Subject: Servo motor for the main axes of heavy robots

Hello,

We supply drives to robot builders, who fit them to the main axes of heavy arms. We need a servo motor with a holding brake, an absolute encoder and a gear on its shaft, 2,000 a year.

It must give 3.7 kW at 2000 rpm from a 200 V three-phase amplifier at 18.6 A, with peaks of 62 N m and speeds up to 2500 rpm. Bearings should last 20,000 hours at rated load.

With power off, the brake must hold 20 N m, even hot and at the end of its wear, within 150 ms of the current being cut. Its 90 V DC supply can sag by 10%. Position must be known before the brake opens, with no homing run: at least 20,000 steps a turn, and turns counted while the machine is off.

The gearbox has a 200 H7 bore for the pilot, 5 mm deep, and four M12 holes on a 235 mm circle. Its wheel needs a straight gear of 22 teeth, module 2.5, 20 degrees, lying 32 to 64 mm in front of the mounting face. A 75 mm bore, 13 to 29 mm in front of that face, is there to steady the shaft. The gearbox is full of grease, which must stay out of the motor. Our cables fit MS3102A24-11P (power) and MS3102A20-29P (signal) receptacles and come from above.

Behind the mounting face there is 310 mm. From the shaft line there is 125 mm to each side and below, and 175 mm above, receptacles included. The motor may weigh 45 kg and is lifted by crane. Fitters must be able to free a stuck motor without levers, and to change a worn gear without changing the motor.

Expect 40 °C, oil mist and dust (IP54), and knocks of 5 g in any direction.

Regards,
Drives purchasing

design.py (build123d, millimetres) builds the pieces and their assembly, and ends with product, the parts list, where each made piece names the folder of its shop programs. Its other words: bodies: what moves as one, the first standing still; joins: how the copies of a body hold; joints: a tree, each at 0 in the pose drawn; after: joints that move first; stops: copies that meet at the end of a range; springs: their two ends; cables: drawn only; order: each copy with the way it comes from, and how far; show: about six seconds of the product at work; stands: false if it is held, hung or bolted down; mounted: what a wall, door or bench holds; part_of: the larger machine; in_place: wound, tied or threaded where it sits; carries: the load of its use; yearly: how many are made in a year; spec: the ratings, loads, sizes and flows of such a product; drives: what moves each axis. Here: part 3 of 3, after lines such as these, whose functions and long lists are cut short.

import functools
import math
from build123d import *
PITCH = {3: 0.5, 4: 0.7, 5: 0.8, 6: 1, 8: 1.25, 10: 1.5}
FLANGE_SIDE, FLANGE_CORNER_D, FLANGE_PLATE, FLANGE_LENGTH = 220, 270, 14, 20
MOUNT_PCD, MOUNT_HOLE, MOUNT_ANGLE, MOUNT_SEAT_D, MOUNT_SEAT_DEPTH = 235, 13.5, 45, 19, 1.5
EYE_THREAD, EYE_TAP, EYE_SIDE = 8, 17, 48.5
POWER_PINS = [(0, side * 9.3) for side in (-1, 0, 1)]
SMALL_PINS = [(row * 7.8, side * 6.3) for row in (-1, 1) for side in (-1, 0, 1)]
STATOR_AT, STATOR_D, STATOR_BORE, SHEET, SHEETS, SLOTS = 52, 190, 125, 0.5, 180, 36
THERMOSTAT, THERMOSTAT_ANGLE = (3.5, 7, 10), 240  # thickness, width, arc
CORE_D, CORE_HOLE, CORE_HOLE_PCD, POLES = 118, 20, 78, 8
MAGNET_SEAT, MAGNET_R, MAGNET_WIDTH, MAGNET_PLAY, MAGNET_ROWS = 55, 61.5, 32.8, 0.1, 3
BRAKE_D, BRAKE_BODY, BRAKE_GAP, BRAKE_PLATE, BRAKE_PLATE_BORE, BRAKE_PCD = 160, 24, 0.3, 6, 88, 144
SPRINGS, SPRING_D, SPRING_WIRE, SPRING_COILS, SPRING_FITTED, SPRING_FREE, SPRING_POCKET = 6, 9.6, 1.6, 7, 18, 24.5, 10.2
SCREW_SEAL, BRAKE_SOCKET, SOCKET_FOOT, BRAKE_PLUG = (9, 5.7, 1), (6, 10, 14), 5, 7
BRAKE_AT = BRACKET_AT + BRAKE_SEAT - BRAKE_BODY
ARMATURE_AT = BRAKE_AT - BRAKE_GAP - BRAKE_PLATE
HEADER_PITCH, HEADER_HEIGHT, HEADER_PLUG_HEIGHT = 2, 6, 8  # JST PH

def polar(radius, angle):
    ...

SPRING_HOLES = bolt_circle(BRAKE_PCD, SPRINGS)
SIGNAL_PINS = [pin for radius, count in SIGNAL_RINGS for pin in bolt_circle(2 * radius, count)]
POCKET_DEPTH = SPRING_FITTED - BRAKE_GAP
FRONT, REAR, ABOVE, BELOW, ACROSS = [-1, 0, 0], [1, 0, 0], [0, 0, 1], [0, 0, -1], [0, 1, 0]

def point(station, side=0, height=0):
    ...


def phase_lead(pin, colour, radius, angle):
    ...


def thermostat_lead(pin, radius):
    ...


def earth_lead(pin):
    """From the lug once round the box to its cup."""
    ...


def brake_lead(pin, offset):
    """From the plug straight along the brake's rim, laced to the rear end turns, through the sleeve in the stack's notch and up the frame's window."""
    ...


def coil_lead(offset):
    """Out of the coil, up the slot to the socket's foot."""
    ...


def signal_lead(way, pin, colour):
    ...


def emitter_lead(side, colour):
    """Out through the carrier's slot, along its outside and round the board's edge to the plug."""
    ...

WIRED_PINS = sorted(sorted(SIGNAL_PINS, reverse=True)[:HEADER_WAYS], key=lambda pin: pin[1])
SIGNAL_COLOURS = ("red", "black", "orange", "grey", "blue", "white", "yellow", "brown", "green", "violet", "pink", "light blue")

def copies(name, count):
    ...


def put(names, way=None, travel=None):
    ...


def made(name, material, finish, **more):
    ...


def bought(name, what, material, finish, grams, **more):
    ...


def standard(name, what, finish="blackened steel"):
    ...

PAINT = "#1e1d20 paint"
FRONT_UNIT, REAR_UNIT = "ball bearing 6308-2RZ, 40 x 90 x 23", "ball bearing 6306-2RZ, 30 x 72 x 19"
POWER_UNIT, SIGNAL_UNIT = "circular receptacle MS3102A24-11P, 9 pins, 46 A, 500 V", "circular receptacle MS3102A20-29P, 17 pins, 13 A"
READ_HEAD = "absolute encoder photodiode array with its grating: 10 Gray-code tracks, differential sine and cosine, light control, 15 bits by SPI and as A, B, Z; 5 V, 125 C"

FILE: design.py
LAMINATIONS, MAGNETS = copies("Lamination", SHEETS), copies("Magnet", POLES * MAGNET_ROWS)
LINERS, WEDGES = copies("Slot liner", SLOTS), copies("Slot wedge", SLOTS)

product = {
    "name": "Robot axis servo motor, 3.7 kW, with brake, encoder and pinion",
    "yearly": 2000,
    "part_of": "industrial robot",
    "stands": False,
    "mounted": ["Front flange-1"],
    "pieces": {
        **made("Front flange", "cast iron", PAINT),
        **made("Frame", "aluminium 6063-T6", PAINT),
        **made("Rear bracket", "cast iron", PAINT),
        **made("Encoder housing", "aluminium A380", PAINT),
        **made("Encoder cover", "aluminium A380", PAINT),
        **made("Connector box", "aluminium A380", PAINT),
        **made("Box gasket", "rubber NBR", "black rubber"),
        **made("Receptacle gasket", "rubber NBR", "black rubber"),
        **made("Housing gasket", "rubber NBR", "black rubber"),
        **made("Rating plate", "PET", "#d8d5cc plastic"),
        **made("Lamination", "electrical steel M400-50A", "steel"),
        **made("Shaft", "steel C45", "bright steel"),

        **made("Rotor core", "mild steel S235", "steel"),
        **made("Balance ring", "aluminium 6061-T6", "aluminium"),
        **made("Bearing retainer", "steel C45", "zinc steel"),
        **made("Pinion", "case-hardening steel 16MnCr5", "steel"),
        **made("Pinion washer", "alloy steel 42CrMo4", "blackened steel"),
        **made("Pinion cap", "free-cutting steel 11SMnPb30", "steel"),
        **made("Brake body", "mild steel S235", "zinc steel"),
        **made("Brake armature", "mild steel S235", "bright steel"),
        **made("Brake plate", "mild steel S235", "bright steel"),
        **made("Friction disc", "stainless steel 304", "bright steel"),
        **made("Brake hub", "steel C45", "blackened steel"),
        **made("Brake spacer", "free-cutting steel 11SMnPb30", "zinc steel"),
        **made("Brake spring", "spring steel", "spring steel"),
        **made("Optics carrier", "aluminium 6061-T6", "black anodised aluminium"),
        **made("Code hub", "aluminium 6061-T6", "aluminium"),
        **made("Encoder board", "FR4", "green"),
        **bought("Winding", "enamelled copper wire 1.1 mm, class F, wound as three phases in star, 200 V 18.6 A, laced and varnished", "copper", "copper", 2900),
        **bought("Slot liner", "slot liner, aramid paper 0.25, class F", "aramid paper", "#efe6c8 plastic", 1),
        **bought("Slot wedge", "slot wedge, channel section, glass laminate, class F", "glass laminate", "#b9a15a plastic", 2),
        **bought("Thermostat", "winding thermostat 145 C, opens when hot, 250 V 2.5 A", "PPS", "white plastic", 2),
        **bought("Lead sleeve", "insulating sleeve, bore 3, wall 0.35, 94 long, glass fibre coated with silicone rubber, class H, with a tab 8 x 7 of the same cloth vulcanised on 2 from one end", "rubber", "white plastic", 0.6),
        **bought("Magnet", "loaf magnet, samarium cobalt Sm2Co17 YXG-30M, Br 1.08 T, 32.8 x 29.9 x 6.5, width ground within 0.05, seat edges chamfered 0.5, bought unmagnetised", "samarium cobalt", "nickel", 47),
        **bought("Magnet band", "aramid banding tape with epoxy, wound in place", "aramid", "#c9a227 plastic", 19),
        **bought("Front bearing inner ring", FRONT_UNIT, "bearing steel", "bright steel", 170),
        **bought("Front bearing outer ring", FRONT_UNIT, "bearing steel", "bright steel", 465),
        **bought("Rear bearing inner ring", REAR_UNIT, "bearing steel", "bright steel", 92),
        **bought("Rear bearing outer ring", REAR_UNIT, "bearing steel", "bright steel", 255),
        **bought("Support bearing", "ball bearing 6009-2Z/C3, 45 x 75 x 16", "bearing steel", "bright steel", 245),
        **bought("Shaft seal", "rotary shaft seal 35 x 52 x 7, type A, nbr", "rubber", "black rubber", 18),
        **bought("Wave washer", "wave spring washer for bearing 6306, 71.6 x 62 x 0.8, 150 N", "spring steel", "bright steel", 6.3),
        **bought("Front circlip", "shaft circlip DIN 471 40 x 1.75, groove 37.5 x 1.85", "spring steel", "blackened spring steel", 6, flexible=True),
        **bought("Rear circlip", "shaft circlip DIN 471 30 x 1.5, groove 28.6 x 1.6", "spring steel", "blackened spring steel", 3.2, flexible=True),
        **bought("Support circlip", "shaft circlip DIN 471 45 x 1.75, groove 42.5 x 1.85", "spring steel", "blackened spring steel", 7.2, flexible=True),
        **bought("Pinion key", "parallel key DIN6885 A 8 x 7 x 25, steel C45", "steel C45", "bright steel", 10.2),
        **bought("Brake key", "parallel key DIN6885 A 8 x 7 x 18, steel C45", "steel C45", "bright steel", 7.1),
        **bought("Brake coil", "brake coil 90 V DC 25 W when warm, 2300 turns, class F, potted", "copper", "copper", 480),
        **bought("Friction lining", "brake lining ring 128 x 96 x 1.5, moulded friction compound, friction 0.4 dry on steel, 250 C, hot bonded, bought with 0.2 of grinding stock", "friction compound", "#6b4a2b plastic", 17),
        **bought("Lock washer", "spring lock washer M8, DIN 7980, square section, 8.1 x 12.7 x 2", "zinc steel", PAINT, 1),
        **bought("Earth washer", "spring lock washer M4, DIN 7980, square section, 4.1 x 7 x 1.2", "zinc steel", "zinc steel", 0.2),
        **bought("Screw seal", "bonded seal M5, 5.7 x 9 x 1, nitrile", "zinc steel", "zinc steel", 0.3),
        **bought("Retainer seal", "bonded seal M6, 6.7 x 11 x 1, nitrile, 400 bar", "zinc steel", "zinc steel", 0.4),
        **bought("Code shim", "shim ring 12 x 18 x 0.5, steel, DIN 988", "steel strip, cold rolled", "steel", 0.6),
        **bought("Brake socket", "coil socket, 2 ways, keyed, 250 V 3 A", "PA46", "white plastic", 1.3),
        **bought("Brake plug", "coil plug, 2 ways, keyed, 250 V 3 A", "PA46", "white plastic", 0.6),
        **bought("Eye bolt", "eye bolt JIS B 1168 M8, 80 kg, forged steel", "forged steel", PAINT, 33, threads=[{"male": True, "d": EYE_THREAD, "pitch": PITCH[EYE_THREAD], "from": [0, 0, -15], "to": [0, 0, 0]}]),
        **bought("Face plug", "cap plug for a 13 mm counterbore, heat-stabilised nylon", "PA66", "#d9c39a plastic", 0.3, flexible=True),
        **bought("Earth lug", "bare ring terminal 4 mm2, M4, crimped", "copper", "tin", 1.1),
        **bought("Power receptacle", POWER_UNIT, "aluminium", "#3d4033 paint", 30),
        **bought("Power insert", POWER_UNIT, "diallyl phthalate", "#20261f plastic", 15),
        **bought("Phase contact", POWER_UNIT, "brass", "silver", 4),
        **bought("Auxiliary contact", POWER_UNIT, "brass", "silver", 2),
        **bought("Encoder receptacle", SIGNAL_UNIT, "aluminium", "#3d4033 paint", 22),
        **bought("Encoder insert", SIGNAL_UNIT, "diallyl phthalate", "#20261f plastic", 8),
        **bought("Signal contact", SIGNAL_UNIT, "brass", "silver", 1),
        **bought("Code disc", "code disc 66 x 20 x 1.5, chrome on glass, 10 Gray-code tracks and 1024 lines, with centring ring", "glass", "clear", 12),
        **bought("Fixed grating", READ_HEAD, "glass", "clear", 0.3),
        **bought("Photodiode array", READ_HEAD, "epoxy", "black plastic", 1),
        **bought("LED emitter", "infrared LED emitter with collimating lens, 850 nm, 50 mA at most, 125 C", "PBT", "black plastic", 2),
        **bought("Turn magnet", "ring magnet 38 x 20 x 3, magnetised across, NdFeB N38SH, 150 C", "NdFeB", "nickel", 18),
        **bought("Board header", "JST B12B-PH-K header, 12 ways, 2 A, 105 C", "PA66", "white plastic", 0.7),
        **bought("Board plug", "JST PHR-12 plug, keyed, 12 ways, 2 A, 105 C", "PA66", "white plastic", 0.7),
        **bought("Emitter header", "JST B2B-PH-K header, 2 ways, 2 A, 105 C", "PA66", "white plastic", 0.15),
        **bought("Emitter plug", "JST PHR-2 plug, keyed, 2 ways, 2 A, 105 C", "PA66", "white plastic", 0.15),
        **standard("Spigot seal", "ORING 187x2", "black rubber"),
        **standard("Dowel", "ISO2338 5x16", "bright steel"),
        **standard("Board dowel", "ISO2338 3x8", "bright steel"),
        **standard("Stator pin", "ISO2338 5x14"),
        **standard("Front tie screw", "ISO4762 M8x30"),
        **standard("Rear tie screw", "ISO4762 M8x55"),
        **standard("Retainer screw", "ISO4762 M6x35"),
        **standard("Pinion screw", "ISO10642 M8x25"),
        **standard("Cap plug", "ISO4026 M4x4", "steel"),
        **standard("Brake plate screw", "ISO4762 M5x25"),
        **standard("Brake mounting screw", "ISO4762 M5x12"),
        **standard("Carrier screw", "ISO4762 M4x10"),
        **standard("Cover screw", "ISO4762 M4x55"),
        **standard("Earth screw", "ISO4762 M4x8", "zinc steel"),
        **standard("Board screw", "ISO7045 M3x8", "zinc steel"),
        **standard("Receptacle screw", "ISO7045 M3x10"),
        **standard("Box screw", "ISO7045 M3x35"),
        **standard("Code nut", "ISO4035 M10x0.75", "zinc steel"),
    },
    "bodies": {
        "stator": ["Front flange-1"],
        "rotor": ["Shaft-1", "Rotor core-1", *copies("Balance ring", 2), *MAGNETS, "Magnet band-1", "Front bearing inner ring-1", "Front circlip-1", "Rear bearing inner ring-1", "Rear circlip-1",
                  "Pinion-1", "Pinion key-1", "Support bearing-1", "Support circlip-1", "Pinion washer-1", "Pinion screw-1", "Pinion cap-1", "Cap plug-1", "Brake hub-1", "Brake key-1",
                  "Friction disc-1", *copies("Friction lining", 2), "Code shim-1", "Code hub-1", "Code disc-1", "Turn magnet-1", "Code nut-1"],
        "armature": ["Brake armature-1"],
    },
    # screws without a lock washer, and the code nut, are set in locking compound, which also seals their threads; it has no entry
    "joins": [
        *[[a, b, "weld"] for a, b in zip(LAMINATIONS, LAMINATIONS[1:])],  # TIG seams in the six notches
        *[[sheet, "Frame-1", "press"] for sheet in LAMINATIONS],  # shrunk in with retaining compound, and pinned
        *[[name, "Winding-1", "glue"] for name in (*LINERS, *WEDGES, "Thermostat-1")],  # the varnish
        *[[name, LAMINATIONS[0], "glue"] for name in LINERS],
        ["Lead sleeve-1", LAMINATIONS[0], "glue"],  # silicone adhesive under its tab
        *[[name, "Frame-1", "press"] for name in ("Stator pin-1", *copies("Dowel", 2))],
        *[[name, "Shaft-1", "press"] for name in ("Rotor core-1", *copies("Balance ring", 2), "Front bearing inner ring-1", "Rear bearing inner ring-1")],
        *[[name, "Rotor core-1", "glue"] for name in (*MAGNETS, *copies("Balance ring", 2))],
        *[[name, "Magnet band-1", "glue"] for name in MAGNETS],
        *[[name, "Front flange-1", "press"] for name in ("Shaft seal-1", *copies("Face plug", 3))],
        ["Pinion-1", "Shaft-1", "press"], ["Support bearing-1", "Pinion-1", "press"], ["Pinion cap-1", "Pinion-1", "press"],
        *[[name, "Friction disc-1", "glue"] for name in copies("Friction lining", 2)],
        *[[name, "Optics carrier-1", "press"] for name in copies("Board dowel", 2)],
        ["Brake coil-1", "Brake body-1", "glue"], ["Rating plate-1", "Frame-1", "glue"],
        ["Code disc-1", "Code hub-1", "glue"], ["Turn magnet-1", "Code hub-1", "glue"], ["LED emitter-1", "Optics carrier-1", "glue"],
        ["Photodiode array-1", "Encoder board-1", "solder"], ["Board header-1", "Encoder board-1", "solder"], ["Emitter header-1", "Encoder board-1", "solder"], ["Brake socket-1", "Brake body-1", "glue"],
        ["Board plug-1", "Board header-1", "press"], ["Emitter plug-1", "Emitter header-1", "press"], ["Brake plug-1", "Brake socket-1", "press"],  # friction locks, pushed and pulled by hand
    ],
    "joints": [
        {"name": "brake", "type": "slide", "on": "stator", "moves": "armature", "at": point(ARMATURE_AT), "axis": REAR, "range": [0, BRAKE_GAP]},
        {"name": "shaft", "type": "hinge", "on": "stator", "moves": "rotor", "at": point(0), "axis": REAR, "after": {"brake": BRAKE_GAP}},
    ],
    "stops": [{"joint": "brake", "at": 0, "between": ["Brake armature-1", "Friction lining-2"]}, {"joint": "brake", "at": BRAKE_GAP, "between": ["Brake armature-1", "Brake body-1"]}],
    "springs": [{"copy": name, "from": ["armature", point(BRAKE_AT - BRAKE_GAP, *hole)], "to": ["stator", point(BRAKE_AT + POCKET_DEPTH, *hole)]} for name, hole in zip(copies("Brake spring", SPRINGS), SPRING_HOLES)],
    "drives": [
        {"joint": "shaft", "by": ["Winding-1", "Magnet-1"], "rated": 17.7, "peak": 62, "speed": 2500 * 6, "brake": True},  # rated at 2000 rpm, 2500 at most
    ],
    # Supply rails, all from the robot's cabinet, which fuses them and whose stop circuit cuts the first two:
    #   200 V class three-phase from the servo amplifier, 18.6 A rated and 65 A peak: the three size 8 contacts and 3.5 mm2 leads to the winding
    #   90 V DC, 0.28 A from the brake output with its surge suppressor: two size 12 contacts and 0.5 mm2 leads to the brake's plug and coil
    #   24 V DC, 10 mA from the amplifier's alarm input: two size 12 contacts and 0.3 mm2 leads to the winding thermostat
    #   protective earth: one size 12 contact and a 3.5 mm2 lead to the lug on the frame, whose seats for lug and box are left bare
    #   5 V DC, 0.2 A and the 3 V backup battery, 10 uA: size 16 contacts and 0.2 mm2 leads to the board's plug, with reset, the pairs A, B and Z,
    #     and the pair S, which sends turn count and angle before the brake opens
    #   the board feeds the LED emitter with a regulated 10 to 30 mA through two leads and their plug
    "cables": [
        phase_lead(POWER_PINS[0], "red", 91, 275), phase_lead(POWER_PINS[1], "white", 86, 260), phase_lead(POWER_PINS[2], "black", 86, -65),
        earth_lead(SMALL_PINS[3]),
        brake_lead(SMALL_PINS[4], -0.9), brake_lead(SMALL_PINS[5], 0.9), coil_lead(-0.9), coil_lead(0.9),
        thermostat_lead(SMALL_PINS[0], 88.6), thermostat_lead(SMALL_PINS[1], 86.8),
        *[signal_lead(way, pin, colour) for way, (pin, colour) in enumerate(zip(WIRED_PINS, SIGNAL_COLOURS))],
        emitter_lead(-HEADER_PITCH / 2, "red"), emitter_lead(HEADER_PITCH / 2, "black"),
    ],
    "order": [
        put("Frame-1"), put("Stator pin-1", ABOVE, 20),
        {"group": "wound stator", "steps": [
            put(LAMINATIONS[0]), *[put(sheet, REAR, 5) for sheet in LAMINATIONS[1:]],
            put(LINERS, REAR, 100), put(WEDGES, REAR, 100),  # the wedges are drawn in with the coils, before the end turns are formed
            {"put": ["Winding-1"], "in_place": "wound"},
            put("Thermostat-1", [0, *polar(1, THERMOSTAT_ANGLE)], 20), put("Lead sleeve-1", ABOVE, 15)]},
        put("@wound stator", FRONT, 150),  # into the hot frame; its keyway slides on the pin
        put("Dowel-1", FRONT, 12), put("Dowel-2", REAR, 12),
        # the receptacle is soldered on while the frame is open; the leads' slack is then drawn in and laced round the end turns
        put("Earth lug-1", ABOVE, 15), put("Earth washer-1", ABOVE, 10), put("Earth screw-1", ABOVE, 20),
        put("Box gasket-1", ABOVE, 15), put("Connector box-1", ABOVE, 15), put("Box gasket-2", ABOVE, 10),
        put(["Power receptacle-1", "Power insert-1", *copies("Phase contact", len(POWER_PINS)), *copies("Auxiliary contact", len(SMALL_PINS))], ABOVE, 20),
        put(copies("Box screw", 4), ABOVE, 62),
        {"group": "rotor and flange", "steps": [
            put("Shaft-1"), put("Balance ring-1", REAR, 210), put("Rotor core-1", REAR, 205),
            put("Balance ring-2", REAR, 115),
            *[put(name, [0, *polar(1, 360 * k / POLES)], 12) for k, name in enumerate(MAGNETS)],
            {"put": ["Magnet band-1"], "in_place": "wound"},  # the banded rotor is balanced to G2.5 by drilling its rings, and then magnetised
            put("Brake key-1", ACROSS, 15), put("Brake hub-1", REAR, 82),
            put(["Rear bearing inner ring-1", "Rear bearing outer ring-1"], REAR, 62), put("Rear circlip-1", REAR, 42),
            put("Bearing retainer-1", FRONT, 90),
            put(["Front bearing inner ring-1", "Front bearing outer ring-1"], FRONT, 80), put("Front circlip-1", FRONT, 56),
            {"group": "flange", "steps": [put("Front flange-1"), put("Spigot seal-1", REAR, 15)]},
            put("@flange", FRONT, 92), put("Shaft seal-1", FRONT, 56),
            put(copies("Retainer seal", 3), FRONT, 15), put(copies("Retainer screw", 3), FRONT, 50), put(copies("Face plug", 3), FRONT, 10)]},
        put("@rotor and flange", FRONT, 245),
        put(copies("Front tie screw", 4), FRONT, 45),
        {"group": "brake", "steps": [
            put("Brake body-1"), put("Brake coil-1", FRONT, 22), put("Brake socket-1", ABOVE, 10), put(copies("Brake spring", SPRINGS), FRONT, 22), put("Brake armature-1", FRONT, 10),
            put(copies("Brake spacer", 3), FRONT, 15),
            {"group": "lined disc", "steps": [put("Friction disc-1"), put("Friction lining-1", FRONT, 5), put("Friction lining-2", REAR, 5)]},
            put("@lined disc", FRONT, 10), put("Brake plate-1", FRONT, 10), put(copies("Brake plate screw", 3), FRONT, 30)]},  # closed on a mandrel; the springs keep the disc centred
        # the closed brake goes on its hub and is plugged in while the rear is open; the shaft then turns it in line with the bracket's four holes
        put("@brake", REAR, 90), {"put": ["Brake plug-1"], "path": [[-BRAKE_PLUG - 1, 0, 0], [0, 0, 6], [40, 0, 0]]},
        {"group": "bracket", "steps": [put("Rear bracket-1"), put("Spigot seal-2", FRONT, 15), put("Wave washer-1", FRONT, 42)]},  # grease holds the washer in its seat
        put("@bracket", REAR, 80), put(copies("Lock washer", 4), REAR, 10), put(copies("Rear tie screw", 4), REAR, 62),
        put(copies("Screw seal", 4), REAR, 10), put(copies("Brake mounting screw", 4), REAR, 22),
        {"group": "carrier", "steps": [put("Optics carrier-1"), put(copies("Board dowel", 2), REAR, 10), put("LED emitter-1", REAR, 20)]},
        put("@carrier", REAR, 30), put(copies("Carrier screw", 3), REAR, 30),
        put("Code shim-1", REAR, 24), put("Code hub-1", REAR, 22), put("Code nut-1", REAR, 10),  # the shim is chosen by the shoulder's depth under the carrier's rim
        put("Code disc-1", REAR, 15), put("Turn magnet-1", REAR, 15),  # the disc is centred to 0.005 by its ring while the shaft turns, and then its glue is cured
        {"group": "board", "steps": [put("Encoder board-1"), put(["Board header-1", "Emitter header-1"], REAR, 10), put(["Photodiode array-1", "Fixed grating-1"], FRONT, 10)]},
        put("@board", REAR, 15), put(copies("Board screw", 3), REAR, 15), put("Emitter plug-1", REAR, 10),  # direct current then locks the rotor, and the board stores that angle as its zero
        put("Housing gasket-1", REAR, 35),
        {"group": "housing", "steps": [
            put("Encoder housing-1"), put("Receptacle gasket-1", ABOVE, 10),
            put(["Encoder receptacle-1", "Encoder insert-1", *copies("Signal contact", len(SIGNAL_PINS))], ABOVE, 20), put(copies("Receptacle screw", 4), ABOVE, 32)]},
        put("@housing", REAR, 35), put("Board plug-1", REAR, 25),
        put("Housing gasket-2", REAR, 10), put("Encoder cover-1", REAR, 10), put(copies("Cover screw", 4), REAR, 72),
        put("Rating plate-1", ABOVE, 10), put(copies("Eye bolt", 2), ABOVE, 20),
        put("Pinion key-1", ACROSS, 15),
        {"group": "pinion", "steps": [put("Pinion-1"), put("Support bearing-1", REAR, 26), put("Support circlip-1", REAR, 10)]},
        put("@pinion", FRONT, 48), put("Pinion washer-1", FRONT, 24), put("Pinion screw-1", FRONT, 40), put("Pinion cap-1", FRONT, 10), put("Cap plug-1", FRONT, 10),
    ],
    "show": [
        {"move": {"brake": BRAKE_GAP}, "seconds": 0.4},
        {"move": {"shaft": 720}, "seconds": 2.4},
        {"move": {"shaft": -180}, "seconds": 2.2},
        {"move": {"shaft": 0}, "seconds": 0.8},
        {"move": {"brake": 0}, "seconds": 0.4},
    ],
    "carries": [{"on": ["Pinion-1"], "newtons": 2400}],  # the tooth force at peak torque
    "spec": {
        "grams": 39000,
        "size": [None, FLANGE_SIDE, None],
        "volts": 200,
        "watts": 3700,
        "mates": [["Front flange-1", f"PCD {MOUNT_PCD}"]],
        "loads": [{"joint": "shaft", "newton_metres": 62}, *[{"on": name, "newtons": 200, "way": ABOVE} for name in copies("Eye bolt", 2)]],
    },
}
